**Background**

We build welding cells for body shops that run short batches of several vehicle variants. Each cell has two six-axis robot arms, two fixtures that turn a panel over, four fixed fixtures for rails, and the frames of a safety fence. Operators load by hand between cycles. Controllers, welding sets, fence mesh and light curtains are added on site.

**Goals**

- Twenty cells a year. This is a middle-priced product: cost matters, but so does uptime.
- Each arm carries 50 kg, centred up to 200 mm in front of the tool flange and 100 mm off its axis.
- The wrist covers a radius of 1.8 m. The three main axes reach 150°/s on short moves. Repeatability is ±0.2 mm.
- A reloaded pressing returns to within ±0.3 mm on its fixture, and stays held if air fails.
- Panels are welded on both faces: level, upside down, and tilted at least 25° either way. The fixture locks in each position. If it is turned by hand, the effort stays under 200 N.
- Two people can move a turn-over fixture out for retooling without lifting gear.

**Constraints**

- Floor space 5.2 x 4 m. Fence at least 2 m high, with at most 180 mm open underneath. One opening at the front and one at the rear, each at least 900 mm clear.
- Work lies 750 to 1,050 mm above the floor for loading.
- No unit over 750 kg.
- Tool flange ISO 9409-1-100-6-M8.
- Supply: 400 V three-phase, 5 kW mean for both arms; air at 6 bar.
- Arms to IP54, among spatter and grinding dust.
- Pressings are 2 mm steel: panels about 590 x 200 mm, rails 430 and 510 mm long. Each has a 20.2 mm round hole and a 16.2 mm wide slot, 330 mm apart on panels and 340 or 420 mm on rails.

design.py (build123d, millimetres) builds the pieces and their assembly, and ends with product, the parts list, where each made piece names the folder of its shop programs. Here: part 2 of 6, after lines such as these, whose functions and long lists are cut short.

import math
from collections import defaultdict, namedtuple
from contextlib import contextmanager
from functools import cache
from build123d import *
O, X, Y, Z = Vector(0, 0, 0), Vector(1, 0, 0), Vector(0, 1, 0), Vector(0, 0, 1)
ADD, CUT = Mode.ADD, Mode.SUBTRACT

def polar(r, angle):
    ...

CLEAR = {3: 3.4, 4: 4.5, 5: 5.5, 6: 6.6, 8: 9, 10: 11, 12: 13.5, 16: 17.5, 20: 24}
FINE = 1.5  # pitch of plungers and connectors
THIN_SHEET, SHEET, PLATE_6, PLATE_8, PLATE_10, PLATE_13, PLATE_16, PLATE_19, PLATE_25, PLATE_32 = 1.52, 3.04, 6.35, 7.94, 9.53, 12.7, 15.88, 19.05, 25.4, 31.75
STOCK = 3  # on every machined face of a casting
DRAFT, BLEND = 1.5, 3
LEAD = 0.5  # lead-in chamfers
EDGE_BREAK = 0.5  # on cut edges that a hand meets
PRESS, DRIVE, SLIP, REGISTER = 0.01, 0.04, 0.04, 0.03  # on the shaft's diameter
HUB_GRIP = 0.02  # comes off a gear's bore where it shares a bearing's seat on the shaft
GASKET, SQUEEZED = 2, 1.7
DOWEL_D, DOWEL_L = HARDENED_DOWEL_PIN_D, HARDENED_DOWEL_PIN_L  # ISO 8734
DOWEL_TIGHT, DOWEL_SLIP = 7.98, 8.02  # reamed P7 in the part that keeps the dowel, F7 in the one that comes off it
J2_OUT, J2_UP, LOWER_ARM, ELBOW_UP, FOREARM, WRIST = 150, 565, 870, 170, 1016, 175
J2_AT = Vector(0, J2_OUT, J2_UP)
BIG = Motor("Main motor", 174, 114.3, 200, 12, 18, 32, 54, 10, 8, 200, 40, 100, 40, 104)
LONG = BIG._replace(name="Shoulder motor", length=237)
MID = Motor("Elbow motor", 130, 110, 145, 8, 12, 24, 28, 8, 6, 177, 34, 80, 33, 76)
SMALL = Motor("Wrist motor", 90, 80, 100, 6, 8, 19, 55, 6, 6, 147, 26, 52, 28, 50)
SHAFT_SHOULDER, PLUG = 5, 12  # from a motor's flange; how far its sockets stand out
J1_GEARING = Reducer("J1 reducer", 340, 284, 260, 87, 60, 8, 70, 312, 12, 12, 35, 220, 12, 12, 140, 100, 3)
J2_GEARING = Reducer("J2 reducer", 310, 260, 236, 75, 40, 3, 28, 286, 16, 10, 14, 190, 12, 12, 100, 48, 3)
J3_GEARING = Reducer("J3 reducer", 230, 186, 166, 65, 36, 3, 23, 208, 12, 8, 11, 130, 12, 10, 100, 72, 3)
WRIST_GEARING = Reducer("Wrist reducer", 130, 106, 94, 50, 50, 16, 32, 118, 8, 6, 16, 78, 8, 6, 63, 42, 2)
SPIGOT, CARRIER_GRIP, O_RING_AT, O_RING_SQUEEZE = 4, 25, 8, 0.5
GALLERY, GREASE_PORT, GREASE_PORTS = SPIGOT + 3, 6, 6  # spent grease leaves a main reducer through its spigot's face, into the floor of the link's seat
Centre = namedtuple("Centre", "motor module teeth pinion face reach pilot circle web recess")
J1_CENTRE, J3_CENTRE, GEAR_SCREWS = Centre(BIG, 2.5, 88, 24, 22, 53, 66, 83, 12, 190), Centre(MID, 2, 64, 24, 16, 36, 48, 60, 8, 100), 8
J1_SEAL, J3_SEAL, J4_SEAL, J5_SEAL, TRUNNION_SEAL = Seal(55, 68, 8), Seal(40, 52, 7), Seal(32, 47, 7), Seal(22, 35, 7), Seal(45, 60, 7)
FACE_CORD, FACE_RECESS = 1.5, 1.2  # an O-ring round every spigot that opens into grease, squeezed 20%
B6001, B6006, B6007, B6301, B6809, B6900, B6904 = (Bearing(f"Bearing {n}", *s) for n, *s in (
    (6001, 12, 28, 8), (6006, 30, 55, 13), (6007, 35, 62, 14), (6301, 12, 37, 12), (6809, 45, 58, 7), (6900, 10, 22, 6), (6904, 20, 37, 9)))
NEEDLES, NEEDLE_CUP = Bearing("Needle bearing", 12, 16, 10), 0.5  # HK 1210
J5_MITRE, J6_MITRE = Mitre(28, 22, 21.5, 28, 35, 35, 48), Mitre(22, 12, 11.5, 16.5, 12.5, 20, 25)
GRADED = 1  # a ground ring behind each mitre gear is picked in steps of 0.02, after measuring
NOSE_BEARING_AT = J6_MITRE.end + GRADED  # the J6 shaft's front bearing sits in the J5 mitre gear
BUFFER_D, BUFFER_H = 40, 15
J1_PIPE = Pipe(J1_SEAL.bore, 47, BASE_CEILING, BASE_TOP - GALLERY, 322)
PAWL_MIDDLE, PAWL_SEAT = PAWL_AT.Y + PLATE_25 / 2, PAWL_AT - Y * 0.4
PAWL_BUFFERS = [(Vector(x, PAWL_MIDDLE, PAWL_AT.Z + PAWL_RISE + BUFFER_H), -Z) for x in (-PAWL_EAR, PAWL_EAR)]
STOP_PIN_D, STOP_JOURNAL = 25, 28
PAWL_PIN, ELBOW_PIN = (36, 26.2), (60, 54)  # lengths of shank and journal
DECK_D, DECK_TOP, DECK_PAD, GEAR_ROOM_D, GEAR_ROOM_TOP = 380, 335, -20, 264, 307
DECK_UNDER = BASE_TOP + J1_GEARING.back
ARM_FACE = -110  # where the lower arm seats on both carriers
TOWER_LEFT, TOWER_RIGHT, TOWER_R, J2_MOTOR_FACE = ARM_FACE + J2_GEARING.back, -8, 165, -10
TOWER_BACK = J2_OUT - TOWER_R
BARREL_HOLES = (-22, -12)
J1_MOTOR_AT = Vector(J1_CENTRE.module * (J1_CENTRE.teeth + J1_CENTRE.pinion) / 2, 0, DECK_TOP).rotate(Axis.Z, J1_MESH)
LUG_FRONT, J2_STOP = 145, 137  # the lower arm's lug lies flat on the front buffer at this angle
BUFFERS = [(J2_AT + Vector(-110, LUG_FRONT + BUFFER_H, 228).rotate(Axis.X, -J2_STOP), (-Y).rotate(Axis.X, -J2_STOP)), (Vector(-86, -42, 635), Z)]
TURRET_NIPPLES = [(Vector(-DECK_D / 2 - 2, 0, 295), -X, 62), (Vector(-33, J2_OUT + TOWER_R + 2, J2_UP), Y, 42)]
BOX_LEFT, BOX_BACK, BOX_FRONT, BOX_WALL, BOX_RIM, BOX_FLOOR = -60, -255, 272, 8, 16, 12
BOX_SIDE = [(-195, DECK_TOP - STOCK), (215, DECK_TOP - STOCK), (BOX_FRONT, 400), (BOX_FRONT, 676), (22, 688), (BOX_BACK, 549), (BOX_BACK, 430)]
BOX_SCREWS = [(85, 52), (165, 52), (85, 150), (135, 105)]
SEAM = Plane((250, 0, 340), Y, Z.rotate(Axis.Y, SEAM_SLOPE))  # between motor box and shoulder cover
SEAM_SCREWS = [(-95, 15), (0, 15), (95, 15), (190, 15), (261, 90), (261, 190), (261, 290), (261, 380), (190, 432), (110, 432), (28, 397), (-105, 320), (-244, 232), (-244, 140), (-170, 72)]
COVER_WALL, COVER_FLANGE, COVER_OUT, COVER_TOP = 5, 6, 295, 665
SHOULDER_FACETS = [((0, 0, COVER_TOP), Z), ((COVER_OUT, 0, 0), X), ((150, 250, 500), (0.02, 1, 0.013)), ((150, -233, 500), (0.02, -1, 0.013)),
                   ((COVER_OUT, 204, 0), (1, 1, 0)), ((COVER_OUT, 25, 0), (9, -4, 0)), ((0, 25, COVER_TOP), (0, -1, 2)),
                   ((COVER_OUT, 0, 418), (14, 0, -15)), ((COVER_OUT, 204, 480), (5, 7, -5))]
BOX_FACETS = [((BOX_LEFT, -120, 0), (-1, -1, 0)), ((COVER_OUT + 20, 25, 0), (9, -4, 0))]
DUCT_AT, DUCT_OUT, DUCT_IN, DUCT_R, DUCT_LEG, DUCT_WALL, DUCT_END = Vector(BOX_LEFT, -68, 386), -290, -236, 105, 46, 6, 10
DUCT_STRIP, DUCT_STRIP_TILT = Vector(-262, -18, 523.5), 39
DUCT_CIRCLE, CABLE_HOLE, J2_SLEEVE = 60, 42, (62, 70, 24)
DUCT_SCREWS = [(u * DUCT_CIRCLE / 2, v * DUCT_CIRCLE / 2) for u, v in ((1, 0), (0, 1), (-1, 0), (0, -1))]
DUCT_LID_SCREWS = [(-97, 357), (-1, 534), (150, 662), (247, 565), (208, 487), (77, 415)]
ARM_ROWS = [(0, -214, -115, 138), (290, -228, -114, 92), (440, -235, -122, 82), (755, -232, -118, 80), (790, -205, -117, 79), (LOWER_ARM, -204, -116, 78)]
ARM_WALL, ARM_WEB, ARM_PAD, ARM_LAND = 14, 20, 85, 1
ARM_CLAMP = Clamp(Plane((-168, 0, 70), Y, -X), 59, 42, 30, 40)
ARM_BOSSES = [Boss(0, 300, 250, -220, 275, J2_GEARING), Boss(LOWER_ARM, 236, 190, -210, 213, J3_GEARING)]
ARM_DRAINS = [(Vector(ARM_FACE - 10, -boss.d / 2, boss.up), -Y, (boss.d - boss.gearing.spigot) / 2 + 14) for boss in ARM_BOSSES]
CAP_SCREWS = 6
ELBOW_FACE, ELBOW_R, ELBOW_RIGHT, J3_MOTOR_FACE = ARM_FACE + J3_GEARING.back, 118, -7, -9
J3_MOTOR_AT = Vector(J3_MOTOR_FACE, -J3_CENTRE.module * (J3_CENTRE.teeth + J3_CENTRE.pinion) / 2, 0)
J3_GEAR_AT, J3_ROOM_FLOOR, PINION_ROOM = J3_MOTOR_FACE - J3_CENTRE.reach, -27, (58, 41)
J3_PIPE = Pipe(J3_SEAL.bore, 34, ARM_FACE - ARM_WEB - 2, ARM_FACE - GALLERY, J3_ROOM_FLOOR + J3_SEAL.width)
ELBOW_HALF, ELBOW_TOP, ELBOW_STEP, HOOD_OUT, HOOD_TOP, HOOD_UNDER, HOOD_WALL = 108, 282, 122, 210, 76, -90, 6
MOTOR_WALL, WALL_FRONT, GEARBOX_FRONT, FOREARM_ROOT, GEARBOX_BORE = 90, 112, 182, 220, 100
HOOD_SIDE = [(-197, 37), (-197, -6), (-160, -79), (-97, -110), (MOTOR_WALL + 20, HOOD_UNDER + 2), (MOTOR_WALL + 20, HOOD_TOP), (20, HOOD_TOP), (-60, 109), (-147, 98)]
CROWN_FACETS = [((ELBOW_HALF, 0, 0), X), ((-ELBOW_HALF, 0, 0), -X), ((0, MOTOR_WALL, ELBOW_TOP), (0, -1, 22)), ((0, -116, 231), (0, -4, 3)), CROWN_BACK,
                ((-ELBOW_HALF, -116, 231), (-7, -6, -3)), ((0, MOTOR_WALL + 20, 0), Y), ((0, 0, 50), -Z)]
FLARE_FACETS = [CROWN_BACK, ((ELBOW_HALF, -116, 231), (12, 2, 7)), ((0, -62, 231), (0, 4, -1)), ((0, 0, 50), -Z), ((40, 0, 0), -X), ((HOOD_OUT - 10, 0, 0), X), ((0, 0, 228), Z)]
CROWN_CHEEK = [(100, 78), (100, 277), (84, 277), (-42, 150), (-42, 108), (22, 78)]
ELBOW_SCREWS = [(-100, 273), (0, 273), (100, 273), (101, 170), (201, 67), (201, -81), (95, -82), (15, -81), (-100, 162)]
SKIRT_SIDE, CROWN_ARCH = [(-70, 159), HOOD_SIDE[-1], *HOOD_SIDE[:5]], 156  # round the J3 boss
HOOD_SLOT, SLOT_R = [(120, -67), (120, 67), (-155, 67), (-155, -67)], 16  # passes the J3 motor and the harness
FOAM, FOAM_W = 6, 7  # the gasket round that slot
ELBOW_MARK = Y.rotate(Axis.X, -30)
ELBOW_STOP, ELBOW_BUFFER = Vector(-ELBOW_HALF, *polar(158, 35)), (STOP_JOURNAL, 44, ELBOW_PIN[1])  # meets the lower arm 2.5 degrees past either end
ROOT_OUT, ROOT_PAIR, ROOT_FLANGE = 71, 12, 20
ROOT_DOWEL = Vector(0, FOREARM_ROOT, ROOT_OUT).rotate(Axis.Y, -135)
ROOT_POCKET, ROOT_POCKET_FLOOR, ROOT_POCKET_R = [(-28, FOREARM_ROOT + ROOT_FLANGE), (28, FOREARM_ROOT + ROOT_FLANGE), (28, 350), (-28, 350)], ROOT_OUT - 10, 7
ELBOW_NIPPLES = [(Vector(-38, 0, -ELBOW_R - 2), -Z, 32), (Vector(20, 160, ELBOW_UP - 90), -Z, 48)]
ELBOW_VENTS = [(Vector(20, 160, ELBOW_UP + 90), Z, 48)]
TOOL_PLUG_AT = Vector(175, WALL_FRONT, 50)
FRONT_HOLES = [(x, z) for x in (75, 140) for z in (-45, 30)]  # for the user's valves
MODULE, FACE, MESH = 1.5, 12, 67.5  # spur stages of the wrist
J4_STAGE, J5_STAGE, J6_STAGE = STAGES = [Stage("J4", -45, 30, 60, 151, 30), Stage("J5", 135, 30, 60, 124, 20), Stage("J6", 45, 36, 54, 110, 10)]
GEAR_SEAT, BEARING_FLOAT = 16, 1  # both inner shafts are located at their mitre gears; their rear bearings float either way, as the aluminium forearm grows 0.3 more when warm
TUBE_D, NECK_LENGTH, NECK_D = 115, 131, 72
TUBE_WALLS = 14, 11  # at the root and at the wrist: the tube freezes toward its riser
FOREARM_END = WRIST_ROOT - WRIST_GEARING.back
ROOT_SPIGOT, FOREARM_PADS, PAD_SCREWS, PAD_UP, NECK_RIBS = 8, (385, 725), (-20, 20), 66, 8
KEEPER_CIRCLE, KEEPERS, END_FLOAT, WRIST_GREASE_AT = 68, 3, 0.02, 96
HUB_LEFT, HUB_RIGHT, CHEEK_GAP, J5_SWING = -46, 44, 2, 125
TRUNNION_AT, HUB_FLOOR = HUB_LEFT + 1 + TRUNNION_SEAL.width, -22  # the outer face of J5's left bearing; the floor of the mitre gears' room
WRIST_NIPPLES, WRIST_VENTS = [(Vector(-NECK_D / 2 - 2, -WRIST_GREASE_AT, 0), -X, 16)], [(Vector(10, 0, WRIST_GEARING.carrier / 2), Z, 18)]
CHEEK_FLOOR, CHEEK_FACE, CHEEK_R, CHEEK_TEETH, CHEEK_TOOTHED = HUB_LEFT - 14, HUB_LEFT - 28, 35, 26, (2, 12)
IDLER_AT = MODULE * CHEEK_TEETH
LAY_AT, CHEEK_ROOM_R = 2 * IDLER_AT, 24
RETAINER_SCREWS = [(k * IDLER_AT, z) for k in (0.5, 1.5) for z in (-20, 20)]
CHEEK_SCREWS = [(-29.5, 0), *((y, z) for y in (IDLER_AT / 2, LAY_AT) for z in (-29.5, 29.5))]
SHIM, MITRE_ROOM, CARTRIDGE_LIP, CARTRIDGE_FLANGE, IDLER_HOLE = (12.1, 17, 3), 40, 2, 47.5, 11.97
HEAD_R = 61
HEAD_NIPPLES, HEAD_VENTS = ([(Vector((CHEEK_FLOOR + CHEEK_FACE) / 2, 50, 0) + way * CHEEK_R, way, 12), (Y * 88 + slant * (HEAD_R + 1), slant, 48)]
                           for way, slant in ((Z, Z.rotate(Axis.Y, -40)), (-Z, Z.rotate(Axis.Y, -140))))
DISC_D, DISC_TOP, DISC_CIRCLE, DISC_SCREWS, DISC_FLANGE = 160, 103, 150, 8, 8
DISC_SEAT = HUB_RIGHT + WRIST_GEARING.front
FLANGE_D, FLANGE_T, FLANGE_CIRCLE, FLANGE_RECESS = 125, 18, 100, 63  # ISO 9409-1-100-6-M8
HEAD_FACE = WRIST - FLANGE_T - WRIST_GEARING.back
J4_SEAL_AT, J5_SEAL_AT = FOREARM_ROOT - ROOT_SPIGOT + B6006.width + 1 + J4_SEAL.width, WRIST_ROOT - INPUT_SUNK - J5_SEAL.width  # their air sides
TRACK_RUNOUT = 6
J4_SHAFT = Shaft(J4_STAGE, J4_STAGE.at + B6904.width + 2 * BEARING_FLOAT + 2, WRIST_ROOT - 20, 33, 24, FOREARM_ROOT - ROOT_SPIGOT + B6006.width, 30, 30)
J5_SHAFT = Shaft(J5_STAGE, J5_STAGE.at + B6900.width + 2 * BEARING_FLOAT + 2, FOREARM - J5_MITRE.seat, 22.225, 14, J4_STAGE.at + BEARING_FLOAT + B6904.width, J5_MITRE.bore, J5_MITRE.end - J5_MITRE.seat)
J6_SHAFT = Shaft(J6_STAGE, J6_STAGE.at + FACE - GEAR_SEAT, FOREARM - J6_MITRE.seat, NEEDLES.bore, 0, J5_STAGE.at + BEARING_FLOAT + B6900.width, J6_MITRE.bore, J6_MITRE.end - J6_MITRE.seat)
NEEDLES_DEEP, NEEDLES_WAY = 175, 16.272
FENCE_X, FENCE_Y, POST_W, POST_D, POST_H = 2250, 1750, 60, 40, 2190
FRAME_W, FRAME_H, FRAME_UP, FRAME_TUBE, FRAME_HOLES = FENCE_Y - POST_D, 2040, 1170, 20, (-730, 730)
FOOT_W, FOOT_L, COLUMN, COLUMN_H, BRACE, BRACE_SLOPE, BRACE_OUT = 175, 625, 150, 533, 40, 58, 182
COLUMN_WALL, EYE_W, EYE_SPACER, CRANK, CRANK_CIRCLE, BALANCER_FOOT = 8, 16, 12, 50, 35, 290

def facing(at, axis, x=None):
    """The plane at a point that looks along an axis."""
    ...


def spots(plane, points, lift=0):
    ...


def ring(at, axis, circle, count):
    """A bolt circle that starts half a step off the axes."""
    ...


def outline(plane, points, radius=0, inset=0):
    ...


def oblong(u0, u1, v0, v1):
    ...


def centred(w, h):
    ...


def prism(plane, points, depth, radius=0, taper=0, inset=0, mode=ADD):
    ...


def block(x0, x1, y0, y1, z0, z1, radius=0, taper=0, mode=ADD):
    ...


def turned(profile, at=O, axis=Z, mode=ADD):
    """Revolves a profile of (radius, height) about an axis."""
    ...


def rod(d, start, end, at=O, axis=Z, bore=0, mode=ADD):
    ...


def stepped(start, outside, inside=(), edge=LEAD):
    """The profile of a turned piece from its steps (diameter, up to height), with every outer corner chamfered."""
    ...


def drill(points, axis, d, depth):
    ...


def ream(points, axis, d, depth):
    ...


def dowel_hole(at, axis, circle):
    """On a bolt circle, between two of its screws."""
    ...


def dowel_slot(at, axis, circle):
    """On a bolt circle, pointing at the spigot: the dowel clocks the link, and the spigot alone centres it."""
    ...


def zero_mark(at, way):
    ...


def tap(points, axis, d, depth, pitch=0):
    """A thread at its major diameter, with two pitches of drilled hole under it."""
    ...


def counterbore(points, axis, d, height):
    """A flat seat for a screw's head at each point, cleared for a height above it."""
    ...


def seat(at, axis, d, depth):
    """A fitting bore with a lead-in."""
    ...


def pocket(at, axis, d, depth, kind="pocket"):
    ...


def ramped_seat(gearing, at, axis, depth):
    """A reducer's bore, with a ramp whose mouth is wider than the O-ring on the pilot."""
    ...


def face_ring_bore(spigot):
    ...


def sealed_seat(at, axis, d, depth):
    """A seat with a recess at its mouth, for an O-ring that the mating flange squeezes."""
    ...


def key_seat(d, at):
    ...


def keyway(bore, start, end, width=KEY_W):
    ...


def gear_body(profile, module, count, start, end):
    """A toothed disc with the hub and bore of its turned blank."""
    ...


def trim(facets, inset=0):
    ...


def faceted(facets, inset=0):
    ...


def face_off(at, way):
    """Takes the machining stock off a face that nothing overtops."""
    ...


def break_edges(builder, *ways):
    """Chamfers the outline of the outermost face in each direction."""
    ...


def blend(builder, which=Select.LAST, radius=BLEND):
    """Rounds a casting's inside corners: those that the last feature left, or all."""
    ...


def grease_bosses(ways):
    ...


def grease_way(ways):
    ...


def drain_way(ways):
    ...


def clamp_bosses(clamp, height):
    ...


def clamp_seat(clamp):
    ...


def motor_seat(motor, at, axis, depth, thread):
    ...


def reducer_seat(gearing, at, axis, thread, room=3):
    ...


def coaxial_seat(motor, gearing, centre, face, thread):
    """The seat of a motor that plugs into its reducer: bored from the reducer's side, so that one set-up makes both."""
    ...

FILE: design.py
def turret_casting():
    r, under, top, motor = DECK_D / 2, DECK_UNDER - STOCK, DECK_TOP + STOCK, J1_MOTOR_AT
    with BuildPart() as casting:
        turned([(0, under), (r - 12, under), (r - 12, 256), (r, 262), (r, 278), (r - 5, 281), (r, 284), (r, top), (0, top)])
        blend(casting)
        block(motor.X - 100, motor.X + 100, motor.Y - 100, motor.Y + 100, 298, top, 25)  # shelf of the J1 motor
        blend(casting)
        block(-DECK_D, DECK_PAD, -DECK_D, DECK_D, DECK_TOP - 1, top, mode=CUT)
        prism(Plane.YZ.offset(TOWER_LEFT + 2), [(TOWER_BACK, 330), (168, 330), (J2_OUT + 140, J2_UP - 84), (J2_OUT, J2_UP + 60), (TOWER_BACK, J2_UP + 60)], TOWER_RIGHT - TOWER_LEFT - 2)
        rod(2 * TOWER_R - 1, TOWER_LEFT + 28, TOWER_RIGHT, J2_AT, X)
        rod(2 * TOWER_R - 12, TOWER_LEFT - STOCK, TOWER_RIGHT, J2_AT, X)
        blend(casting)
        prism(Plane.YZ.offset(-44), oblong(-40, 44, top, 440), 50, 10, mode=CUT)  # arch over the cable pipe
        prism(Plane.YZ.offset(TOWER_RIGHT), [(100, DECK_TOP - STOCK), *BOX_SIDE[1:5], (TOWER_BACK, 669), (TOWER_BACK, J2_UP)], -12)  # closes the motor box's side
        (rear, _), (lintel, _) = BUFFERS[1], PAWL_BUFFERS[1]
        high, low, deck = ((p.Y, p.Z) for p in spots(facing(*BUFFERS[0]), [(0, -23), (0, 23), (0, -80)]))
        prism(Plane.YZ.offset(-133), [high, (120, high[1]), (120, 257), (190, 257), low], BUFFER_D + 6)
        prism(Plane.YZ.offset(-140), [deck, low, (low[0], deck[1])], 59, mode=CUT)  # the deck's edge stays behind the buffer's seat
        prism(Plane.YZ.offset(-107), [(-66, rear.Z), (-66, rear.Z - 28), (TOWER_BACK + 5, rear.Z - 75), (TOWER_BACK + 5, rear.Z)], 44, 3)
        block(-32, 32, r - 20, PAWL_SEAT.Y, 249, lintel.Z + 1, 4)  # seats of J1's pawl and its buffers
        block(-lintel.X - 23, lintel.X + 23, r - 40, lintel.Y + 23, lintel.Z, DECK_TOP - 2, 12)
        grease_bosses(TURRET_NIPPLES)
        turned(stepped(under, [(J1_GEARING.pilot - 2 * STOCK, 266), (GEAR_ROOM_D, GEAR_ROOM_TOP)], edge=9), mode=CUT)
        turned(stepped(-55, [(66, -22.5), (BIG.pilot - 2 * STOCK, 10)], edge=2), motor, mode=CUT)
        rod(J1_PIPE.d + 3 - 2 * STOCK, 290, 350, mode=CUT)
        rod(J2_GEARING.pilot - 2 * STOCK, -100, -28.5, J2_AT, X, mode=CUT)
        rod(BIG.pilot - 8, -100, 0, J2_AT, X, mode=CUT)
    return casting.part


def make_turret():
    with BuildPart() as turret:
        add(turret_casting())
        face_off(Z * DECK_UNDER, -Z)
        prism(Plane.XY.offset(DECK_TOP), [(-250, -250), (250, -250), (250, 250), (TOWER_RIGHT + 1, 250), (TOWER_RIGHT + 1, TOWER_BACK - 1), (-250, TOWER_BACK - 1)], STOCK + 1, mode=CUT)
        reducer_seat(J1_GEARING, Z * DECK_UNDER, -Z, 18)
        seat(Z * GEAR_ROOM_TOP, -Z, J1_SEAL.outside, J1_SEAL.width)
        pocket(Z * (GEAR_ROOM_TOP + J1_SEAL.width), -Z, J1_PIPE.d + 3, 24)
        motor_seat(BIG, J1_MOTOR_AT, Z, 22, 20)  # deep enough for the pinion to shift aside on its way out
        pocket(J1_MOTOR_AT - Z * 22, Z, 72, 39)
        pocket(J1_MOTOR_AT - Z * 61, Z, 28, 8)
        tap(spots(Plane.XY, BOX_SCREWS, DECK_TOP), Z, 10, 16)
        rod(2 * TOWER_R - 10, TOWER_LEFT - STOCK - 1, TOWER_LEFT, J2_AT, X, mode=CUT)
        reducer_seat(J2_GEARING, J2_AT + X * TOWER_LEFT, -X, 20, 6)
        pocket(J2_AT + X * TOWER_RIGHT, X, 234, TOWER_RIGHT - J2_MOTOR_FACE)
        coaxial_seat(LONG, J2_GEARING, J2_AT, J2_MOTOR_FACE, 27)
        for at, way in BUFFERS + PAWL_BUFFERS:
            tap([at], way, 8, 16)
        ream([PAWL_SEAT], Y, STOP_PIN_D, PAWL_PIN[0] + 2)
        rod(STOP_PIN_D, 0, PAWL_PIN[0] + 2.5, PAWL_SEAT, -Y, mode=CUT)  # reamed right down to the drill's cone
        zero_mark((-DECK_D / 2, 0, 270), -X)
        zero_mark(J2_AT + Vector(TOWER_LEFT + 8, TOWER_R - 6, 0), Y)
        for angle in BARREL_HOLES:  # for the user's cable clips
            tap([J2_AT + Vector(-31, *polar(TOWER_R - 0.5, angle))], Vector(0, *polar(1, angle)), 8, 12)
        grease_way(TURRET_NIPPLES)
    return turret.part


def centre_gear_profile(stage):
    return stepped(0, [(stage.module * (stage.teeth + 2), stage.face)], [(stage.pilot, stage.web), (stage.recess, stage.face)], 0.3)


def make_centre_gear(stage):
    """Screwed to the input of a hollow reducer"""
    with BuildPart() as gear:
        gear_body(centre_gear_profile(stage), stage.module, stage.teeth, 0, stage.face)
        drill(ring(Z * stage.web, Z, stage.circle, GEAR_SCREWS), Z, CLEAR[6], stage.web + 1)
    return gear.part


def pinion_sizes(stage):
    """Motor, module, teeth, and where the teeth start and end."""
    if isinstance(stage, Centre):
        return stage.motor, stage.module, stage.pinion, stage.reach - stage.face - 1, stage.reach + 2
    return SMALL, MODULE, stage.pinion, stage.at - MOTOR_WALL - 1, stage.at - MOTOR_WALL + FACE + 1


def pinion_profile(stage):
    motor, module, count, start, end = pinion_sizes(stage)
    outside, washer = [(min(motor.shaft + 18, module * (count - 2.5) - 2), start), (module * (count + 2), end)], motor.reach + 1
    if end <= washer:
        return stepped(SHAFT_SHOULDER, outside + [(motor.shaft + 13, washer)] * (end < washer), [(motor.shaft, washer)])
    profile = stepped(SHAFT_SHOULDER, outside, [(motor.shaft, washer), (motor.shaft + 8, end)])
    return profile[:-4] + [(motor.shaft / 2, washer)] + profile[-2:]  # the washer's seat keeps its edge


def make_pinion(stage):
    """Keyed to a motor's shaft and drawn against its shoulder by an end screw"""
    motor, module, count, start, end = pinion_sizes(stage)
    with BuildPart() as pinion:
        gear_body(pinion_profile(stage), module, count, start, end)
        keyway(motor.shaft, 0, max(end, motor.reach + 1), motor.key)
    return pinion.part


@cache
def box_body(wall=0):
    """The motor box before its seam is cut; with a wall, the room in it."""
    left = BOX_LEFT - STOCK + 2 * wall
    with BuildPart() as body:
        rod(2 * (TOWER_R - wall), left, 400, J2_AT, X)
        trim([((0, BOX_FRONT, 0), Y), ((0, 0, 640), -Z)], wall)
        prism(Plane.YZ.offset(left), BOX_SIDE, 400 - left, inset=wall)
        trim(BOX_FACETS, wall)
    return body.part


def seam_outline(body):
    """Where a body meets the seam, laid flat."""
    with BuildPart() as below:
        add(SEAM.to_local_coords(body))
        split(bisect_by=Plane.XY, keep=Keep.BOTTOM)
    return below.faces().filter_by(Plane.XY).sort_by(Axis.Z)[-1]


def seam_flange():
    with BuildPart() as box:
        add(box_body())
        face_off(Z * DECK_TOP, -Z)
    return seam_outline(box.part)


def seam_opening():
    return seam_outline(faceted(SHOULDER_FACETS, COVER_WALL))


def motor_box_casting():
    motor = J1_MOTOR_AT
    with BuildPart() as room:
        add(box_body(BOX_WALL))
        trim([(SEAM.offset(-BOX_RIM).origin, SEAM.z_dir), (Z * (DECK_TOP + BOX_FLOOR + 2), -Z)])
    with BuildPart() as casting:
        add(box_body())
        trim([(SEAM.offset(STOCK).origin, SEAM.z_dir), (X * (SEAM.origin.X + 3), X)])
        add(room.part, mode=CUT)
        extrude(SEAM.from_local_coords(seam_opening()), 22, X, both=True, mode=CUT)
        block(-200, TOWER_RIGHT + 2, TOWER_BACK - 2, 400, 300, 800, 1, mode=CUT)  # stands round the turret's tower
        block(motor.X - 90, motor.X + 90, motor.Y - 90, motor.Y + 90, 300, 470, 18, mode=CUT)
        rod(76, 300, 360, mode=CUT)
        block(0, motor.X, -30, 30, 300, 360, mode=CUT)
        blend(casting, Select.ALL)
    return casting.part


def make_motor_box():
    """A piece apart from the turret, so that the J1 motor's seat can be faced under its roof"""
    # It is bedded on the deck with flange sealant, and its 2 mm joint to the tower takes a bead of polyurethane
    with BuildPart() as box:
        add(motor_box_casting())
        face_off(Z * DECK_TOP, -Z)
        face_off(X * BOX_LEFT, -X)
        face_off(SEAM.origin, SEAM.z_dir)
        drill(spots(Plane.XY, BOX_SCREWS, DECK_TOP), -Z, CLEAR[10], BOX_FLOOR + 3)
        counterbore(spots(Plane.XY, BOX_SCREWS, DECK_TOP + BOX_FLOOR), Z, 20, 3)
        tap(spots(SEAM, SEAM_SCREWS), SEAM.z_dir, 6, 10)
        seat(DUCT_AT, -X, CABLE_HOLE, 14)
        tap(spots(facing(DUCT_AT, X), DUCT_SCREWS), -X, 6, 16)
    return box.part


def shoulder_cover_casting():
    """Built on its flange."""
    onto = SEAM.offset(SQUEEZED)
    with BuildPart() as casting:
        add(onto.to_local_coords(faceted(SHOULDER_FACETS)))
        split(bisect_by=Plane.XY)
        extrude(seam_flange().moved(Pos(0, 0, -STOCK)), COVER_FLANGE + STOCK + 2, taper=DRAFT)
        add(onto.to_local_coords(faceted(SHOULDER_FACETS, COVER_WALL)), mode=CUT)
        blend(casting, Select.ALL)
    return casting.part


def make_shoulder_cover():
    with BuildPart() as cover:
        add(shoulder_cover_casting())
        face_off(O, -Z)
        drill(spots(Plane.XY, SEAM_SCREWS), -Z, CLEAR[6], COVER_FLANGE + 3)
        counterbore(spots(Plane.XY, SEAM_SCREWS, COVER_FLANGE), Z, 12, 3)
    return cover.part


def make_shoulder_gasket():
    with BuildPart() as gasket:
        extrude(seam_flange(), GASKET, Z)
        extrude(seam_opening(), GASKET, Z, mode=CUT)
        with Locations(*SEAM_SCREWS):
            Hole(CLEAR[6] / 2)
    return gasket.part


def duct_outline(x, inset=0):
    """Two rounds, at the motor box and on J2, and the tangents between them."""
    low, high, small, large = Vector(DUCT_AT.Y, DUCT_AT.Z), Vector(J2_OUT, J2_UP), DUCT_LEG + 3 - inset, DUCT_R - inset
    lean = math.degrees(math.asin((large - small) / (high - low).length))
    way = (high - low).normalized()
    left, right = way.rotate(Axis.Z, 90 + lean), way.rotate(Axis.Z, -90 - lean)
    with BuildSketch(Plane.YZ.offset(x)) as sketch:
        with BuildLine():
            ThreePointArc(low + left * small, low - way * small, low + right * small)
            Line(low + right * small, high + right * large)
            ThreePointArc(high + right * large, high + way * large, high + left * large)
            Line(high + left * large, low + left * small)
        make_face()
    return sketch.sketch


def duct_leg_room():
    with BuildPart() as room:
        turned([(0, DUCT_END + 2), (DUCT_LEG - 9, DUCT_END + 2), (DUCT_LEG - 6, BOX_LEFT - DUCT_IN + 10), (0, BOX_LEFT - DUCT_IN + 10)], DUCT_AT, -X)
    return room.part


def cable_duct_casting():
    rim, deep = DUCT_OUT - STOCK, DUCT_IN - DUCT_OUT + STOCK
    with BuildPart() as casting:
        extrude(duct_outline(rim), deep, X, taper=DRAFT)
        turned([(0, -STOCK), (DUCT_LEG - 3.5, -STOCK), (DUCT_LEG, BOX_LEFT - DUCT_IN + 1), (0, BOX_LEFT - DUCT_IN + 1)], DUCT_AT, -X)
        blend(casting)
        extrude(duct_outline(rim, DUCT_WALL), deep - DUCT_WALL, X, taper=DRAFT, mode=CUT)
        blend(casting)
        for at in spots(Plane.YZ, DUCT_LID_SCREWS, rim):
            turned([(0, 0), (5, 0), (6.2, deep - 2), (0, deep - 2)], at, X)
        side = facing(DUCT_STRIP, (-Y).rotate(Axis.X, -DUCT_STRIP_TILT)).offset(-2)  # a strip with bosses for cable ties
        prism(side, centred(24, 200), 5, 4, 10)
        for at in spots(side, [(0, v) for v in (-60, 0, 60)]):
            rod(14, 1, 8, at, side.z_dir)
        add(duct_leg_room(), mode=CUT)
    return casting.part


def make_cable_duct():
    with BuildPart() as duct:
        add(cable_duct_casting())
        face_off(X * DUCT_OUT, -X)
        face_off(DUCT_AT, X)
        seat(DUCT_AT, X, CABLE_HOLE, DUCT_END + 2)
        drill(spots(facing(DUCT_AT, X), DUCT_SCREWS), X, CLEAR[6], DUCT_END + 2)
        rod(DUCT_CIRCLE + 12, DUCT_END, DUCT_END + 4, DUCT_AT, -X, mode=CUT)  # back-faced for the screws' heads
        seat(J2_AT + X * (DUCT_IN - DUCT_WALL), -X, J2_SLEEVE[1], DUCT_WALL + 1)
        tap(spots(Plane.YZ, DUCT_LID_SCREWS, DUCT_OUT), -X, 4, 11)
    return duct.part


def make_duct_lid():
    """Closes the far side of the duct"""
    with BuildPart() as lid:
        extrude(Plane.YZ.to_local_coords(duct_outline(0)), SHEET, Z)
        with Locations(*DUCT_LID_SCREWS):
            Hole(CLEAR[4] / 2 + 0.25)
    return lid.part


# ======== Lower arm
def arm_beam(wall=0):
    """Flat faces between creases; both broad sides rise by their draft to the parting line."""
    sections = []
    for z, outer, inner, half in ARM_ROWS:
        lean = half * math.tan(math.radians(DRAFT))
        x0, x1, y, bevel = outer + wall, inner - wall, half - wall, 7
        right = [(x1 - lean - bevel, -y), (x1 - lean, bevel - y), (x1, 0), (x1 - lean, y - bevel), (x1 - lean - bevel, y)]
        sections.append(outline(Plane.XY.offset(z), right + [(x0 + x1 - x, -v) for x, v in right]))
    with BuildPart() as beam:
        loft(sections, ruled=True)
    return beam.part


def lower_arm_skin():
    with BuildPart() as skin:
        add(arm_beam())
        for boss in ARM_BOSSES:
            rod(boss.d + 6, 2 * boss.face, boss.face - STOCK, Z * boss.up, X, mode=CUT)  # the beam is cast clear of the cap
            rod(boss.d, boss.face - STOCK, ARM_FACE - ARM_LAND, Z * boss.up, X)
            rod(boss.gearing.carrier + 4, boss.face - STOCK, ARM_FACE + STOCK, Z * boss.up, X)  # only the land under the carrier is machined
        block(-135, -86, 95, LUG_FRONT, 160, 240, 4)  # stop lug, which meets a buffer at each end of J2's travel
        block(-137, -83, 91, LUG_FRONT, 236, 250, 4)
        prism(Plane.XZ.offset(-ARM_PAD), oblong(-162, -126, 732, 776), 2 * ARM_PAD, 8)  # pads that J3's buffer meets
        prism(Plane.YZ.offset(-204), [(-120, 150), (-98, 285), (-80, 285), (-100, 150)], 28, 3)  # rib on the rear flank
    return skin.part


def lower_arm_room():
    """Carries the harness from J2 to the elbow"""
    with BuildPart() as room:
        add(arm_beam(ARM_WALL))
        for boss in ARM_BOSSES:
            rod(boss.d + 2 * ARM_WALL, 2 * boss.face, boss.face + 17, Z * boss.up, X, mode=CUT)  # rim for the cap's screws
            rod(boss.mouth, boss.face - STOCK - 1, ARM_FACE, Z * boss.up, X)
            rod(boss.d, ARM_FACE - ARM_WEB - 2, 0, Z * boss.up, X, mode=CUT)
    return room.part


def lower_arm_casting():
    with BuildPart() as casting:
        add(lower_arm_skin())
        add(lower_arm_room(), mode=CUT)
        for boss in ARM_BOSSES:
            rod(boss.gearing.spigot - 2 * STOCK, ARM_FACE - GALLERY + STOCK, 0, Z * boss.up, X, mode=CUT)
        rod(J3_PIPE.d - 2 - 2 * STOCK, J3_PIPE.start - 1, 0, Z * LOWER_ARM, X, mode=CUT)
        clamp_bosses(ARM_CLAMP, ARM_FACE - ARM_WEB - ARM_CLAMP.at.origin.X - ARM_CLAMP.height / 2)
    return casting.part


def make_lower_arm():
    with BuildPart() as arm:
        add(lower_arm_casting())
        for boss in ARM_BOSSES:
            g, inner, outer = boss.gearing, Vector(ARM_FACE, 0, boss.up), Vector(boss.face, 0, boss.up)
            pocket(inner + X * STOCK, X, g.carrier + 8, STOCK)
            pocket(outer - X * STOCK, -X, boss.d + 4, STOCK)
            sealed_seat(inner, X, g.spigot, GALLERY)
            drill(ring(inner, X, g.circle, g.count), X, CLEAR[g.screw], ARM_WEB + 3)
            dowel_slot(inner, X, g.circle)
            mark = ELBOW_MARK if boss.up else Y
            zero_mark(inner - X * 8 + mark * boss.d / 2, mark)
            counterbore(ring(inner - X * ARM_WEB, X, g.circle, g.count), -X, 22, 3)
            tap(ring(outer, X, boss.circle, CAP_SCREWS), -X, 6, 11)
        seat(Vector(J3_PIPE.shoulder, 0, LOWER_ARM), X, J3_PIPE.d - 2, J3_PIPE.shoulder - J3_PIPE.start + 1)
        drain_way(ARM_DRAINS)
        clamp_seat(ARM_CLAMP)
    return arm.part


def make_arm_cap(boss):
    """Closes a boss of the lower arm; the harness enters through the lower one"""
    with BuildPart() as cap:
        rod(boss.d - 4, 0, SHEET, bore=0 if boss.up else J2_SLEEVE[1] + 3)
        with Locations(*ring(O, Z, boss.circle, CAP_SCREWS)):
            Hole(CLEAR[6] / 2)
    return cap.part


# ======== Elbow
def stage_way(stage):
    """From the forearm's axis toward that stage's motor."""
    return X.rotate(Axis.Y, -stage.angle)


def wrist_motor_at(stage):
    return Vector(0, MOTOR_WALL, ELBOW_UP) + stage_way(stage) * MESH


def root_screws(y, up=0):
    """Four pairs round the root of the forearm."""
    return [Vector(side * ROOT_PAIR, y, ROOT_OUT).rotate(Axis.Y, turn) + Z * up for turn in range(0, 360, 90) for side in (-1, 1)]


def elbow_housing_casting():
    left, axis, (room, deep) = ELBOW_FACE + 3, Z * ELBOW_UP, PINION_ROOM
    wall = [(-ELBOW_HALF, ELBOW_STEP), (left, ELBOW_STEP), (left, 0), (-62, 0), (-62, HOOD_UNDER), (HOOD_OUT, HOOD_UNDER), (HOOD_OUT, HOOD_TOP), (ELBOW_HALF, HOOD_TOP), (ELBOW_HALF, ELBOW_TOP + 5), (-ELBOW_HALF, ELBOW_TOP + 5)]
    with BuildPart() as casting:
        prism(Plane.XZ.offset(-WALL_FRONT), wall, WALL_FRONT - MOTOR_WALL + STOCK, 5)
        prism(facing(axis + Y * WALL_FRONT, Y), centred(172, 176), GEARBOX_FRONT - WALL_FRONT, 38, DRAFT)
        rod(166, GEARBOX_FRONT, FOREARM_ROOT + STOCK, axis, Y)
        blend(casting)
        rod(2 * ELBOW_R, ELBOW_FACE - STOCK, ELBOW_RIGHT, O, X)
        blend(casting, radius=2)
        web = [(104, -20), (GEARBOX_FRONT - 4, 75), (GEARBOX_FRONT - 4, 150), (MOTOR_WALL + 2, 150), (MOTOR_WALL + 2, ELBOW_R), (MOTOR_WALL - 6, ELBOW_R), (72, 107), (48, 104)]
        prism(Plane.YZ.offset(left + 1), web, ELBOW_RIGHT - left - 1)  # leads the forearm's moment from the gearbox straight into the boss
        prism(Plane.YZ.offset(left + 19), oblong(WALL_FRONT + 8, GEARBOX_FRONT, -30, 84), ELBOW_RIGHT - left - 37, 4, mode=CUT)  # cored out between two ribs
        prism(Plane.YZ.offset(34), [(WALL_FRONT - 2, -55), (GEARBOX_FRONT - 6, 90), (WALL_FRONT - 2, 90)], 12)
        rod(56, 0, ELBOW_PIN[0], ELBOW_STOP, X)  # holds the whole shank of the stop pin
        rod(36, ELBOW_PIN[0], ELBOW_HALF + ELBOW_RIGHT - 18, ELBOW_STOP, X, mode=CUT)  # its bore runs out between the ribs
        prism(Plane.YZ.offset(J3_ROOM_FLOOR), [(min(y, 0), z) for y, z in HOOD_SLOT], ELBOW_RIGHT - J3_ROOM_FLOOR, SLOT_R + FOAM_W, inset=-FOAM_W)  # an ear carries the J3 motor
        rod(room + 18, -deep - 8, 0, J3_MOTOR_AT, X)
        grease_bosses(ELBOW_NIPPLES + ELBOW_VENTS)
        rod(J3_GEARING.pilot - 2 * STOCK, -100, J3_ROOM_FLOOR - STOCK, O, X, mode=CUT)
        rod(CABLE_HOLE - 2 * STOCK, -100, 0, O, X, mode=CUT)
        rod(room - 2 * STOCK, STOCK - deep, 10, J3_MOTOR_AT, X, mode=CUT)
        rod(GEARBOX_BORE - 2 * STOCK, MOTOR_WALL + 16, 300, axis, Y, mode=CUT)
    return casting.part

def make_elbow_housing():
    with BuildPart() as housing:
        add(elbow_housing_casting())
        face_off(Y * FOREARM_ROOT, Y)
        prism(Plane.XZ.offset(-MOTOR_WALL), [(ELBOW_RIGHT + 1, -150), (250, -150), (250, 320), (-150, 320), (-150, ELBOW_R + 1), (ELBOW_RIGHT + 1, ELBOW_R + 1)], STOCK + 1, mode=CUT)
        rod(2 * ELBOW_R + 2, ELBOW_FACE - STOCK - 1, ELBOW_FACE, O, X, mode=CUT)
        reducer_seat(J3_GEARING, X * ELBOW_FACE, -X, 22, J3_ROOM_FLOOR - J3_GEAR_AT)
        seat(X * J3_ROOM_FLOOR, -X, J3_SEAL.outside, J3_SEAL.width)
        pocket(X * J3_PIPE.end, -X, CABLE_HOLE, ELBOW_RIGHT + 1 - J3_PIPE.end, "bore")
        block(J3_MOTOR_FACE, ELBOW_RIGHT + 2, -200, MOTOR_WALL - 1, -130, 130, mode=CUT)
        motor_seat(MID, J3_MOTOR_AT, X, SPIGOT + 1, 21)
        pocket(J3_MOTOR_AT - X * (SPIGOT + 1), X, PINION_ROOM[0], PINION_ROOM[1] - SPIGOT - 1)
        ream([ELBOW_STOP], -X, STOP_PIN_D, ELBOW_PIN[0] + 2)
        zero_mark(X * (ELBOW_FACE + 8) + ELBOW_MARK * ELBOW_R, ELBOW_MARK)
        sealed_seat(Vector(0, FOREARM_ROOT, ELBOW_UP), Y, GEARBOX_BORE, 12)
        pocket(Vector(0, FOREARM_ROOT - 12, ELBOW_UP), Y, GEARBOX_BORE - 2, FOREARM_ROOT - MOTOR_WALL - 26)
        tap(root_screws(FOREARM_ROOT, ELBOW_UP), Y, 10, 23)
        ream([ROOT_DOWEL + Z * ELBOW_UP], Y, DOWEL_TIGHT, DOWEL_L / 2 + 1)
        for stage in STAGES:
            motor_seat(SMALL, wrist_motor_at(stage), -Y, SPIGOT + 1, 17)
            pocket(wrist_motor_at(stage) + Y * (SPIGOT + 1), -Y, MODULE * stage.pinion + 8, J4_STAGE.at + FACE - MOTOR_WALL)
        drill(spots(Plane.XZ, ELBOW_SCREWS, -MOTOR_WALL), -Y, CLEAR[5], WALL_FRONT - MOTOR_WALL + 1)
        counterbore(spots(Plane.XZ, ELBOW_SCREWS, 2 - WALL_FRONT), Y, 10, 3)
        tap([TOOL_PLUG_AT], Y, 16, WALL_FRONT - MOTOR_WALL + 8, FINE)
        tap(spots(Plane.XZ, FRONT_HOLES, -WALL_FRONT), Y, 6, 11)
        grease_way(ELBOW_NIPPLES + ELBOW_VENTS)
    return housing.part


def elbow_cover_body(wall=0):
    """A crown over the three wrist motors that flares into a hood over the J3 motor."""
    left = ELBOW_RIGHT + 2 + wall
    with BuildPart() as body:
        add(faceted(CROWN_FACETS, wall))
        block(-200, left, -300, 300, 0, ELBOW_STEP + wall, mode=CUT)
        rod(2 * (CROWN_ARCH + wall), -200, left, O, X, mode=CUT)
        add(faceted(FLARE_FACETS, wall))
        prism(Plane.YZ.offset(left), HOOD_SIDE, HOOD_OUT - wall - left, inset=wall)
    return body.part


def elbow_cover_casting():
    rim, width = MOTOR_WALL + STOCK, ELBOW_HALF + ELBOW_RIGHT + 2
    pads = [oblong(-5, 82, z, z + 20) for z in (105, 150)]  # for a wire feeder or valves
    with BuildPart() as skirt:
        prism(Plane.YZ.offset(-ELBOW_HALF), [*SKIRT_SIDE, (200, 159)], width)
        prism(Plane.YZ.offset(-ELBOW_HALF), [*SKIRT_SIDE, (200, 159)], width, inset=HOOD_WALL, mode=CUT)
        trim([((0, *SKIRT_SIDE[0]), (0, 14, -1))])
    with BuildPart() as casting:
        add(elbow_cover_body())
        chamfer(casting.edges().group_by(Axis.X)[-1], 3)
        prism(Plane.YZ.offset(ELBOW_HALF - 1), CROWN_CHEEK, 7, 4, 10)
        for pad in pads:
            prism(Plane.YZ.offset(ELBOW_HALF + 5), pad, 5, 4, 10)
            blend(casting)
        add(skirt.part)
        add(elbow_cover_body(HOOD_WALL), mode=CUT)
        blend(casting)
        for pad in pads:  # cored out from behind
            prism(Plane.YZ.offset(ELBOW_HALF - HOOD_WALL), pad, 4, 4, 30, mode=CUT)
        prism(Plane.YZ.offset(ELBOW_RIGHT), HOOD_SLOT, 11, SLOT_R, mode=CUT)
        for at in spots(Plane.XZ, ELBOW_SCREWS, -rim):
            turned([(0, 0), (6.5, 0), (6.5, 24), (0, 30)], at, -Y)
        face_off(Y * rim, Y)
    return casting.part


def make_elbow_cover():
    with BuildPart() as cover:
        add(elbow_cover_casting())
        face_off(Y * MOTOR_WALL, Y)
        tap(spots(Plane.XZ, ELBOW_SCREWS, -MOTOR_WALL), Y, 5, 12)
    return cover.part


def make_elbow_gasket():
    """Self-adhesive closed-cell foam, which the cover's side squeezes by a third"""
    with BuildPart() as gasket:
        prism(Plane.XY, HOOD_SLOT, FOAM, SLOT_R + FOAM_W, inset=-FOAM_W)
        prism(Plane.XY, HOOD_SLOT, FOAM, SLOT_R, mode=CUT)
        face_off(X * (MOTOR_WALL - 1), X)
    return gasket.part


def inner_bearing(stage):
    """The bearing that a gear carries for the next shaft in."""
    return {J4_STAGE: B6904, J5_STAGE: B6900}.get(stage)


def spur_gear_profile(stage):
    """The hub's nose stops on the inner ring of its shaft's bearing."""
    shaft, own = {J4_STAGE: (J4_SHAFT, B6006), J5_STAGE: (J5_SHAFT, B6904), J6_STAGE: (J6_SHAFT, B6900)}[stage]
    tip, bore, bearing = MODULE * (stage.teeth + 2), stage.shaft - HUB_GRIP, inner_bearing(stage)
    start, end = shaft.start - stage.at, shaft.shoulder - own.width - stage.at
    nose = (own.bore + round(0.3 * (own.outside - own.bore), 1), end)
    if not bearing:
        return stepped(start, [(30, 0), (tip, FACE), nose], [(bore, end)], 0.3)
    relief = [(bearing.outside - 2.4, start)] * (stage is J4_STAGE)
    return stepped(0, [(tip, FACE), (stage.shaft + 16, end - 2), nose], [(gear_pocket(stage), start - 2), *relief, (bore, end)], 0.3)


def gear_pocket(stage):
    """The next shaft's rear bearing slides in it."""
    return inner_bearing(stage).outside + HUB_GRIP


def make_spur_gear(stage):
    """Keyed, and shrunk warm on the rear end of a drive shaft"""
    with BuildPart() as gear:
        gear_body(spur_gear_profile(stage), MODULE, stage.teeth, 0, FACE)
        keyway(stage.shaft, -GEAR_SEAT, FOREARM_ROOT - stage.at)
    return gear.part


# ======== Forearm
def forearm_skin():
    root, end, r = FOREARM_ROOT, FOREARM_END + STOCK, TUBE_D / 2
    back = root - ROOT_SPIGOT - STOCK
    rings = [(85, root - STOCK), (85, 244), (82, 246), (82, 266), (75, 270), (75, 296), (66, 302), (66, 330), (r, 342)]
    with BuildPart() as skin:
        turned([(0, back), (53, back), (53, root - STOCK), *rings, (r, 745), (49, 785), (49, 800), (65, 822), (65, end), (0, end)], O, Y)
        for y in FOREARM_PADS:
            block(-32, 32, y - 13, y + 13, 40, PAD_UP + 2, 6, 3)
    return skin.part


def forearm_room():
    """Narrow at the root, where the bearing sits; at the wrist it follows the skin, so that the neck can feed the rim"""
    rear, front = (TUBE_D / 2 - wall for wall in TUBE_WALLS)
    with BuildPart() as room:
        turned([(0, 180), (20.5, 180), (20.5, 236), (rear, 256), (rear, 340), (front, 740), (37.5, 782), (37.5, 804), (50, 821), (50, 880), (0, 880)], O, Y)
    return room.part


def forearm_casting():
    with BuildPart() as casting:
        add(forearm_skin())
        add(forearm_room(), mode=CUT)
        blend(casting, Select.ALL)
        for k in range(NECK_RIBS):
            prism(Plane.XY.rotated((0, (k + 0.5) * 360 / NECK_RIBS, 0)).offset(-4), [(52, 750), (56, 750), (63, 821), (44, 821), (44, 782)], 8)
    return casting.part


def make_forearm():
    back = Y * (FOREARM_ROOT - ROOT_SPIGOT)
    with BuildPart() as forearm:
        add(forearm_casting())
        face_off(back, -Y)
        face_off(Y * FOREARM_END, Y)
        rod(200, 0, ROOT_SPIGOT, back, Y, GEARBOX_BORE - REGISTER, CUT)
        chamfer(forearm.edges(Select.LAST).sort_by(SortBy.LENGTH)[-1], EDGE_BREAK)
        break_edges(forearm, Y, -Y)
        seat(back, -Y, B6006.outside, B6006.width)
        seat(back + Y * B6006.width, -Y, J4_SEAL.outside, J4_SEAL_AT - J4_SHAFT.shoulder)
        tap(ring(back, Y, KEEPER_CIRCLE, KEEPERS), -Y, 5, 12)
        for turn in range(0, 360, 90):  # pockets for the pairs of screws
            prism(Plane.XY.rotated((0, turn, 0)).offset(ROOT_POCKET_FLOOR), ROOT_POCKET, 30, ROOT_POCKET_R, mode=CUT)
        drill(root_screws(FOREARM_ROOT), -Y, CLEAR[10], ROOT_FLANGE + 1)
        ream([ROOT_DOWEL], -Y, DOWEL_SLIP, DOWEL_L / 2 + 1)
        reducer_seat(WRIST_GEARING, Y * FOREARM_END, Y, 16)
        zero_mark((0, FOREARM_END - 8, WRIST_GEARING.case / 2), Z)
        for y in FOREARM_PADS:
            block(-40, 40, y - 20, y + 20, PAD_UP, PAD_UP + 5, mode=CUT)
            tap([(x, y, PAD_UP) for x in PAD_SCREWS], Z, 6, 10)
    return forearm.part


def shaft_profile(shaft):
    """The J4 tube's seal runs in front of its rear seat; the front seats of J5 and J6 run on under a seal and a bearing."""
    front_d = shaft.nose + (-SLIP if shaft is J4_SHAFT else PRESS)  # the outer tube slides into its reducer
    track = [(J4_SEAL.bore, J4_SEAL_AT + TRACK_RUNOUT)] * (shaft is J4_SHAFT)
    front = {J5_SHAFT: J5_SEAL_AT - TRACK_RUNOUT, J6_SHAFT: FOREARM - NOSE_BEARING_AT - B6001.width}.get(shaft, shaft.end - shaft.front)
    return stepped(shaft.start, [(shaft.stage.shaft + PRESS, shaft.shoulder), *track, (shaft.d, front), (front_d, shaft.end)], [(shaft.bore, shaft.end)], 0.3)


def shaft_keys(shaft):
    return shaft.start + GEAR_SEAT / 2, shaft.end - shaft.front / 2


def make_drive_shaft(shaft):
    """One of the three shafts that run through the forearm inside one another"""
    with BuildPart() as piece:
        turned(shaft_profile(shaft))
        if shaft is J5_SHAFT:
            ream([Z * shaft.end], Z, NEEDLES.outside - HUB_GRIP, NEEDLES_DEEP)
            drill([Z * shaft.end], Z, NEEDLES_WAY, NEEDLES_DEEP - NEEDLES.width - 1)
        for d, at in zip((shaft.stage.shaft, shaft.nose), shaft_keys(shaft)):
            key_seat(d, at)
    return piece.part


# ======== Wrist, about its centre
def wrist_body_skin():
    root, r = -NECK_LENGTH, WRIST_GEARING.carrier / 2
    with BuildPart() as skin:
        turned([(0, root - STOCK), (r, root - STOCK), (r, root + 16), (NECK_D / 2, root + 27), (NECK_D / 2, -60), (NECK_D / 2 - 2, -20), (0, -20)], O, Y)
        rod(2 * r, HUB_LEFT - STOCK, HUB_RIGHT + STOCK, O, X)
        blend(skin, Select.ALL)
        grease_bosses(WRIST_NIPPLES)
    return skin.part


def wrist_body_room():
    with BuildPart() as room:
        rod(52, -NECK_LENGTH - 10, -24, O, Y)
        rod(36, -30, 0, O, Y)
        rod(WRIST_GEARING.spigot - 2 * STOCK, HUB_FLOOR + STOCK, HUB_RIGHT + 10, O, X)
        turned(stepped(HUB_LEFT - 10, [(B6809.outside - 2 * STOCK, TRUNNION_AT + B6809.width - STOCK), (36, 0)]), O, X)
    return room.part


def wrist_body_casting():
    with BuildPart() as casting:
        add(wrist_body_skin())
        add(wrist_body_room(), mode=CUT)
    return casting.part


def make_wrist_body():
    g, root = WRIST_GEARING, -Y * NECK_LENGTH
    with BuildPart() as body:
        add(wrist_body_casting())
        face_off(root, -Y)
        for at, way in ((X * HUB_RIGHT, X), (X * HUB_LEFT, -X)):
            rod(g.carrier + 4, 0, STOCK + 1, at, way, mode=CUT)
        sealed_seat(root, -Y, g.spigot, NECK_LENGTH - J5_MITRE.end)
        pocket(-Y * J5_MITRE.end, -Y, B6007.outside, B6007.width, "bore")  # too deep for a lead-in: the bearing's own edge serves
        pocket(Y * (B6007.width - J5_MITRE.end), -Y, 60, 13)
        sealed_seat(X * HUB_RIGHT, X, g.spigot, HUB_RIGHT - HUB_FLOOR)
        seat(X * HUB_LEFT, -X, TRUNNION_SEAL.outside, TRUNNION_AT - HUB_LEFT)  # the bearing goes in from the left, against a shoulder, and the seal after it
        seat(X * TRUNNION_AT, -X, B6809.outside - HUB_GRIP, B6809.width)
        pocket(X * (TRUNNION_AT + B6809.width), -X, B6809.outside - 4, HUB_FLOOR + 1 - TRUNNION_AT - B6809.width)
        for at, way in ((root, -Y), (X * HUB_RIGHT, X)):
            tap(ring(at, way, g.circle, g.count), way, g.screw, 11.5)
            dowel_hole(at, way, g.circle)
        zero_mark(root + Vector(0, 8, g.carrier / 2), Z)
        zero_mark((NECK_D / 2, -DISC_D / 2, 0), X)
        grease_way(WRIST_NIPPLES + WRIST_VENTS)
    return body.part


def bearing_spacer_profile():
    end = NECK_LENGTH - SPIGOT - GRADED
    return stepped(J5_MITRE.end, [(B6007.outside, end)], [(B6007.outside - 6, end)])


def make_bearing_spacer():
    """Leads the mitre gears' thrust from their bearing to the J4 carrier, through a graded ring that takes up the stack's scatter; grease passes its holes"""
    with BuildPart() as spacer:
        turned(bearing_spacer_profile())
        for way in (X, Y):
            drill([way * B6007.outside / 2 + Z * WRIST_GREASE_AT], way, 8, B6007.outside + 1)
    return spacer.part


def cheek_outline(x, r):
    with BuildSketch(Plane.YZ.offset(x)) as sketch:
        with Locations((IDLER_AT, 0)):
            SlotCenterToCenter(LAY_AT, 2 * r)
    return sketch.sketch


def wrist_head_casting():
    left, right, barrel = HUB_LEFT - CHEEK_GAP, HUB_RIGHT + CHEEK_GAP, WRIST_GEARING.case / 2
    with BuildPart() as casting:
        rod(2 * HEAD_R, 24, 108, O, Y)  # a saddle that ties both cheeks to the J6 barrel
        trim([(X * (DISC_SEAT - 1), X)])
        rod(WRIST_GEARING.carrier + 6, left, DISC_SEAT, O, X, mode=CUT)
        for side in (-1, 1):
            neck = (-Y).rotate(Axis.X, side * (J5_SWING + 2))
            rod(NECK_D + 6, 0, 200, O, neck, mode=CUT)
            prism(Plane.YZ.offset(-HEAD_R), [(0, 0), (100 * neck.Y, 100 * neck.Z), (0, 100 * neck.Z)], HEAD_R + right, mode=CUT)
        turned([(0, 104), (HEAD_R, 104), (barrel, 108), (barrel, HEAD_FACE + STOCK), (0, HEAD_FACE + STOCK)], O, Y)
        extrude(cheek_outline(left, CHEEK_R), left - CHEEK_FACE + STOCK, -X)
        prism(Plane.YZ.offset(right), [(38, -70), (110, -26), (110, 26), (38, 70)], DISC_SEAT - 1 - right)
        rod(DISC_D, right, DISC_SEAT + STOCK, O, X)
        rod(WRIST_GEARING.pilot - 2 * STOCK, right, DISC_SEAT + STOCK, O, X, mode=CUT)
        grease_bosses([HEAD_NIPPLES[1], HEAD_VENTS[1]])
        rod(WRIST_GEARING.pilot - 2 * STOCK, HEAD_FACE - 14, 150, O, Y, mode=CUT)
    return casting.part


def make_wrist_head():
    """A fork round the wrist body: the J5 reducer in one cheek, the J6 gears in the other"""
    g = WRIST_GEARING
    with BuildPart() as head:
        add(wrist_head_casting())
        face_off(Y * HEAD_FACE, Y)
        rod(DISC_D + 2, DISC_SEAT, DISC_SEAT + STOCK + 1, O, X, mode=CUT)
        block(-80, CHEEK_FACE, -60, LAY_AT + CHEEK_R + 1, -60, 60, mode=CUT)
        ramped_seat(g, X * DISC_SEAT, X, DISC_SEAT - HUB_RIGHT - 1)
        tap(ring(X * DISC_SEAT, X, g.case_circle, g.case_count), X, g.case_screw, 16)
        tap(ring(X * DISC_SEAT, X, DISC_CIRCLE, DISC_SCREWS), X, 4, 9.5)
        reducer_seat(g, Y * HEAD_FACE, Y, 11)
        pocket(Y * (HEAD_FACE - 21), Y, MITRE_ROOM, HEAD_FACE - 21 - LAY_AT)
        extrude(cheek_outline(CHEEK_FACE, CHEEK_ROOM_R), CHEEK_FLOOR - CHEEK_FACE, X, mode=CUT)
        for y, end in ((0, HUB_LEFT - 1), (LAY_AT, -J6_MITRE.end)):
            pocket(Vector(CHEEK_FLOOR, y, 0), -X, 2 * CHEEK_ROOM_R, CARTRIDGE_LIP)
            seat(Vector(CHEEK_FLOOR + CARTRIDGE_LIP, y, 0), -X, B6809.bore, end - CHEEK_FLOOR - CARTRIDGE_LIP)
        pocket(Vector(-J6_MITRE.end, LAY_AT, 0), -X, MITRE_ROOM, J6_MITRE.end + MITRE_ROOM / 2 - 1)
        ream([(CHEEK_FLOOR, IDLER_AT, 0)], -X, IDLER_HOLE, 13)
        tap(spots(Plane.YZ, RETAINER_SCREWS, CHEEK_FLOOR), -X, 3, 6)
        tap(spots(Plane.YZ, CHEEK_SCREWS, CHEEK_FACE), -X, 4, 11)
        grease_way(HEAD_NIPPLES + HEAD_VENTS)
        zero_mark((DISC_SEAT - 8, -DISC_D / 2, 0), -Y)
        zero_mark((0, HEAD_FACE - 8, g.case / 2), Z)
    return head.part


def j5_cover_profile():
    r, top = DISC_D / 2, DISC_TOP - DISC_SEAT
    return [(66, 0), (r - 1, 0), (r, 1), (r, DISC_FLANGE - 1), (r - 1, DISC_FLANGE), (70, DISC_FLANGE), (70, 27), (66, 31), (61, 31), (61, 36), (52, top), (0, top), (0, top - 5), (50, top - 5), (56, 33), (56, 26), (66, 26)]


def make_j5_cover():
    with BuildPart() as cover:
        turned(j5_cover_profile())
        drill(ring(O, Z, DISC_CIRCLE, DISC_SCREWS), -Z, CLEAR[4], DISC_FLANGE + 1)
    return cover.part


def make_gear_lid():
    """Closes the head's gear cheek"""
    with BuildPart() as lid:
        extrude(Plane.YZ.to_local_coords(cheek_outline(0, CHEEK_R)), SHEET, Z)
        with Locations(*CHEEK_SCREWS):
            Hole(CLEAR[4] / 2)
    return lid.part


def make_bearing_retainer():
    """Lies under the cheek gears, and holds both cartridges and their bearings against the mitre gears' thrust"""
    with BuildPart() as plate:
        extrude(Plane.YZ.to_local_coords(cheek_outline(0, CHEEK_ROOM_R - 0.5)), THIN_SHEET, Z)
        with Locations((0, 0), (LAY_AT, 0)):
            Hole(B6301.outside / 2 - 2.5)
        with Locations((IDLER_AT, 0)):
            Hole(SHIM[1] / 2 + 0.5)
        with Locations(*RETAINER_SCREWS):
            Hole(CLEAR[3] / 2)
    return plate.part


STUB_KEYS, INNER_BEARING_AT = (J6_MITRE.end - 6, 6.5 - CHEEK_FLOOR), J6_MITRE.end + SHIM[2]


def cartridge_profile():
    """It is pressed into the cheek only: its nose slides through the seal, behind a 15 degree lead, and into the bearing."""
    nose, end, r, lead = INNER_BEARING_AT - CARTRIDGE_LIP, -CHEEK_FLOOR, (B6809.bore - PRESS) / 2, 3
    outside = [(2 * r, -HUB_LEFT), (B6809.bore + HUB_GRIP, end - CARTRIDGE_LIP), (CARTRIDGE_FLANGE, end)]
    profile = stepped(nose, outside, [(B6301.outside - 5, INNER_BEARING_AT), (B6301.outside, end)], 0.4)
    return [(r - lead * math.tan(math.radians(15)), nose), (r, nose + lead), *profile[2:]]


def make_bearing_cartridge():
    """Holds both bearings of a cross shaft in one bore. On the J5 axis its nose is the left cheek's trunnion"""
    with BuildPart() as cartridge:
        turned(cartridge_profile())
    return cartridge.part


def idler_axle_profile():
    return stepped(-11, [(B6001.bore + PRESS, SHIM[2] + B6001.width), (16, CHEEK_FLOOR - CHEEK_FACE - 0.3)], edge=0.4)


def make_idler_axle():
    """Its head holds the bearing down, and the lid holds its head"""
    with BuildPart() as axle:
        turned(idler_axle_profile())
    return axle.part


def cross_shaft_profile():
    d = B6301.bore + PRESS
    return stepped(J6_MITRE.seat + 0.5, [(d, INNER_BEARING_AT + B6301.width), (16, -CHEEK_FLOOR - B6301.width), (d, -CHEEK_FACE - 1)], edge=0.3)


def make_cross_shaft():
    """Joins a mitre gear to a cheek gear, with a collar between its two bearings"""
    with BuildPart() as shaft:
        turned(cross_shaft_profile())
        for at in STUB_KEYS:
            key_seat(B6301.bore, at)
    return shaft.part


def cheek_gear_profile(idler=False):
    tip, (start, end) = MODULE * (CHEEK_TEETH + 2), CHEEK_TOOTHED
    if idler:
        return stepped(start, [(tip, end)], [(B6001.outside - 3, SHIM[2]), (B6001.outside - HUB_GRIP, end)], 0.3)
    return stepped(0, [(18, start), (tip, end)], [(B6301.bore - HUB_GRIP, end)], 0.3)


def make_cheek_gear(idler=False):
    """Three of one size take J6's drive from the J5 axis to the head's lay shaft"""
    with BuildPart() as gear:
        gear_body(cheek_gear_profile(idler), MODULE, CHEEK_TEETH, *CHEEK_TOOTHED)
        if not idler:
            keyway(B6301.bore, 0, CHEEK_TOOTHED[1])
    return gear.part


def tool_flange_profile():
    r, back, front = FLANGE_D / 2, WRIST_GEARING.spigot / 2, FLANGE_RECESS / 2
    seal = face_ring_bore(WRIST_GEARING.spigot) / 2 + FACE_CORD
    return [(0, SPIGOT + 1), (back, SPIGOT + 1), (back, FACE_RECESS + LEAD), (back + LEAD, FACE_RECESS), (seal, FACE_RECESS), (seal, 0.2), (seal + 0.2, 0), (r - 1, 0), (r, 1),
            (r, FLANGE_T - 1), (r - 1, FLANGE_T), (front + LEAD, FLANGE_T), (front, FLANGE_T - LEAD), (front, FLANGE_T - 6), (0, FLANGE_T - 6)]


def make_tool_flange():
    """ISO 9409-1-100-6-M8."""
    g = WRIST_GEARING
    with BuildPart() as flange:
        turned(tool_flange_profile())
        drill(ring(Z * FLANGE_T, Z, g.circle, g.count), Z, CLEAR[g.screw], FLANGE_T + 1)
        counterbore(ring(Z * 10, Z, g.circle, g.count), Z, 10.5, FLANGE_T - 10)
        tap(ring(Z * FLANGE_T, Z, FLANGE_CIRCLE, 6), Z, 8, FLANGE_T + 3)
        ream([(-FLANGE_CIRCLE / 2, 0, FLANGE_T)], Z, 8, 10)
        ream([(g.circle / 2, 0, FLANGE_T)], Z, DOWEL_SLIP, FLANGE_T + 1)
        zero_mark((0, -FLANGE_D / 2, FLANGE_T / 2), -Y)
    return flange.part


# ======== Fence, stands and tooling
def make_tube(w, h, wall, length):
    """Hollow section along z, w wide in x."""
    with BuildPart() as tube:
        prism(Plane.XY.offset(-length / 2), centred(w, h), length, 1.5 * wall)
        prism(Plane.XY.offset(-length / 2), centred(w, h), length, wall / 2, inset=wall, mode=CUT)
    return tube.part


def make_plate(points, thick, holes=(), d=0):
    with BuildPart() as plate:
        prism(Plane.XY, points, thick, 2)
        if holes:
            with Locations(*holes):
                Hole(d / 2)
    return plate.part


POST_TUBE = (POST_W, POST_D, 2, POST_H)
STILE_TUBE = (FRAME_TUBE, 30, 3, FRAME_H)
COLUMN_TUBE = (COLUMN, COLUMN, COLUMN_WALL, COLUMN_H)
BRACE_TUBE = (BRACE, BRACE, 3, BRACE_OUT / math.cos(math.radians(BRACE_SLOPE)))
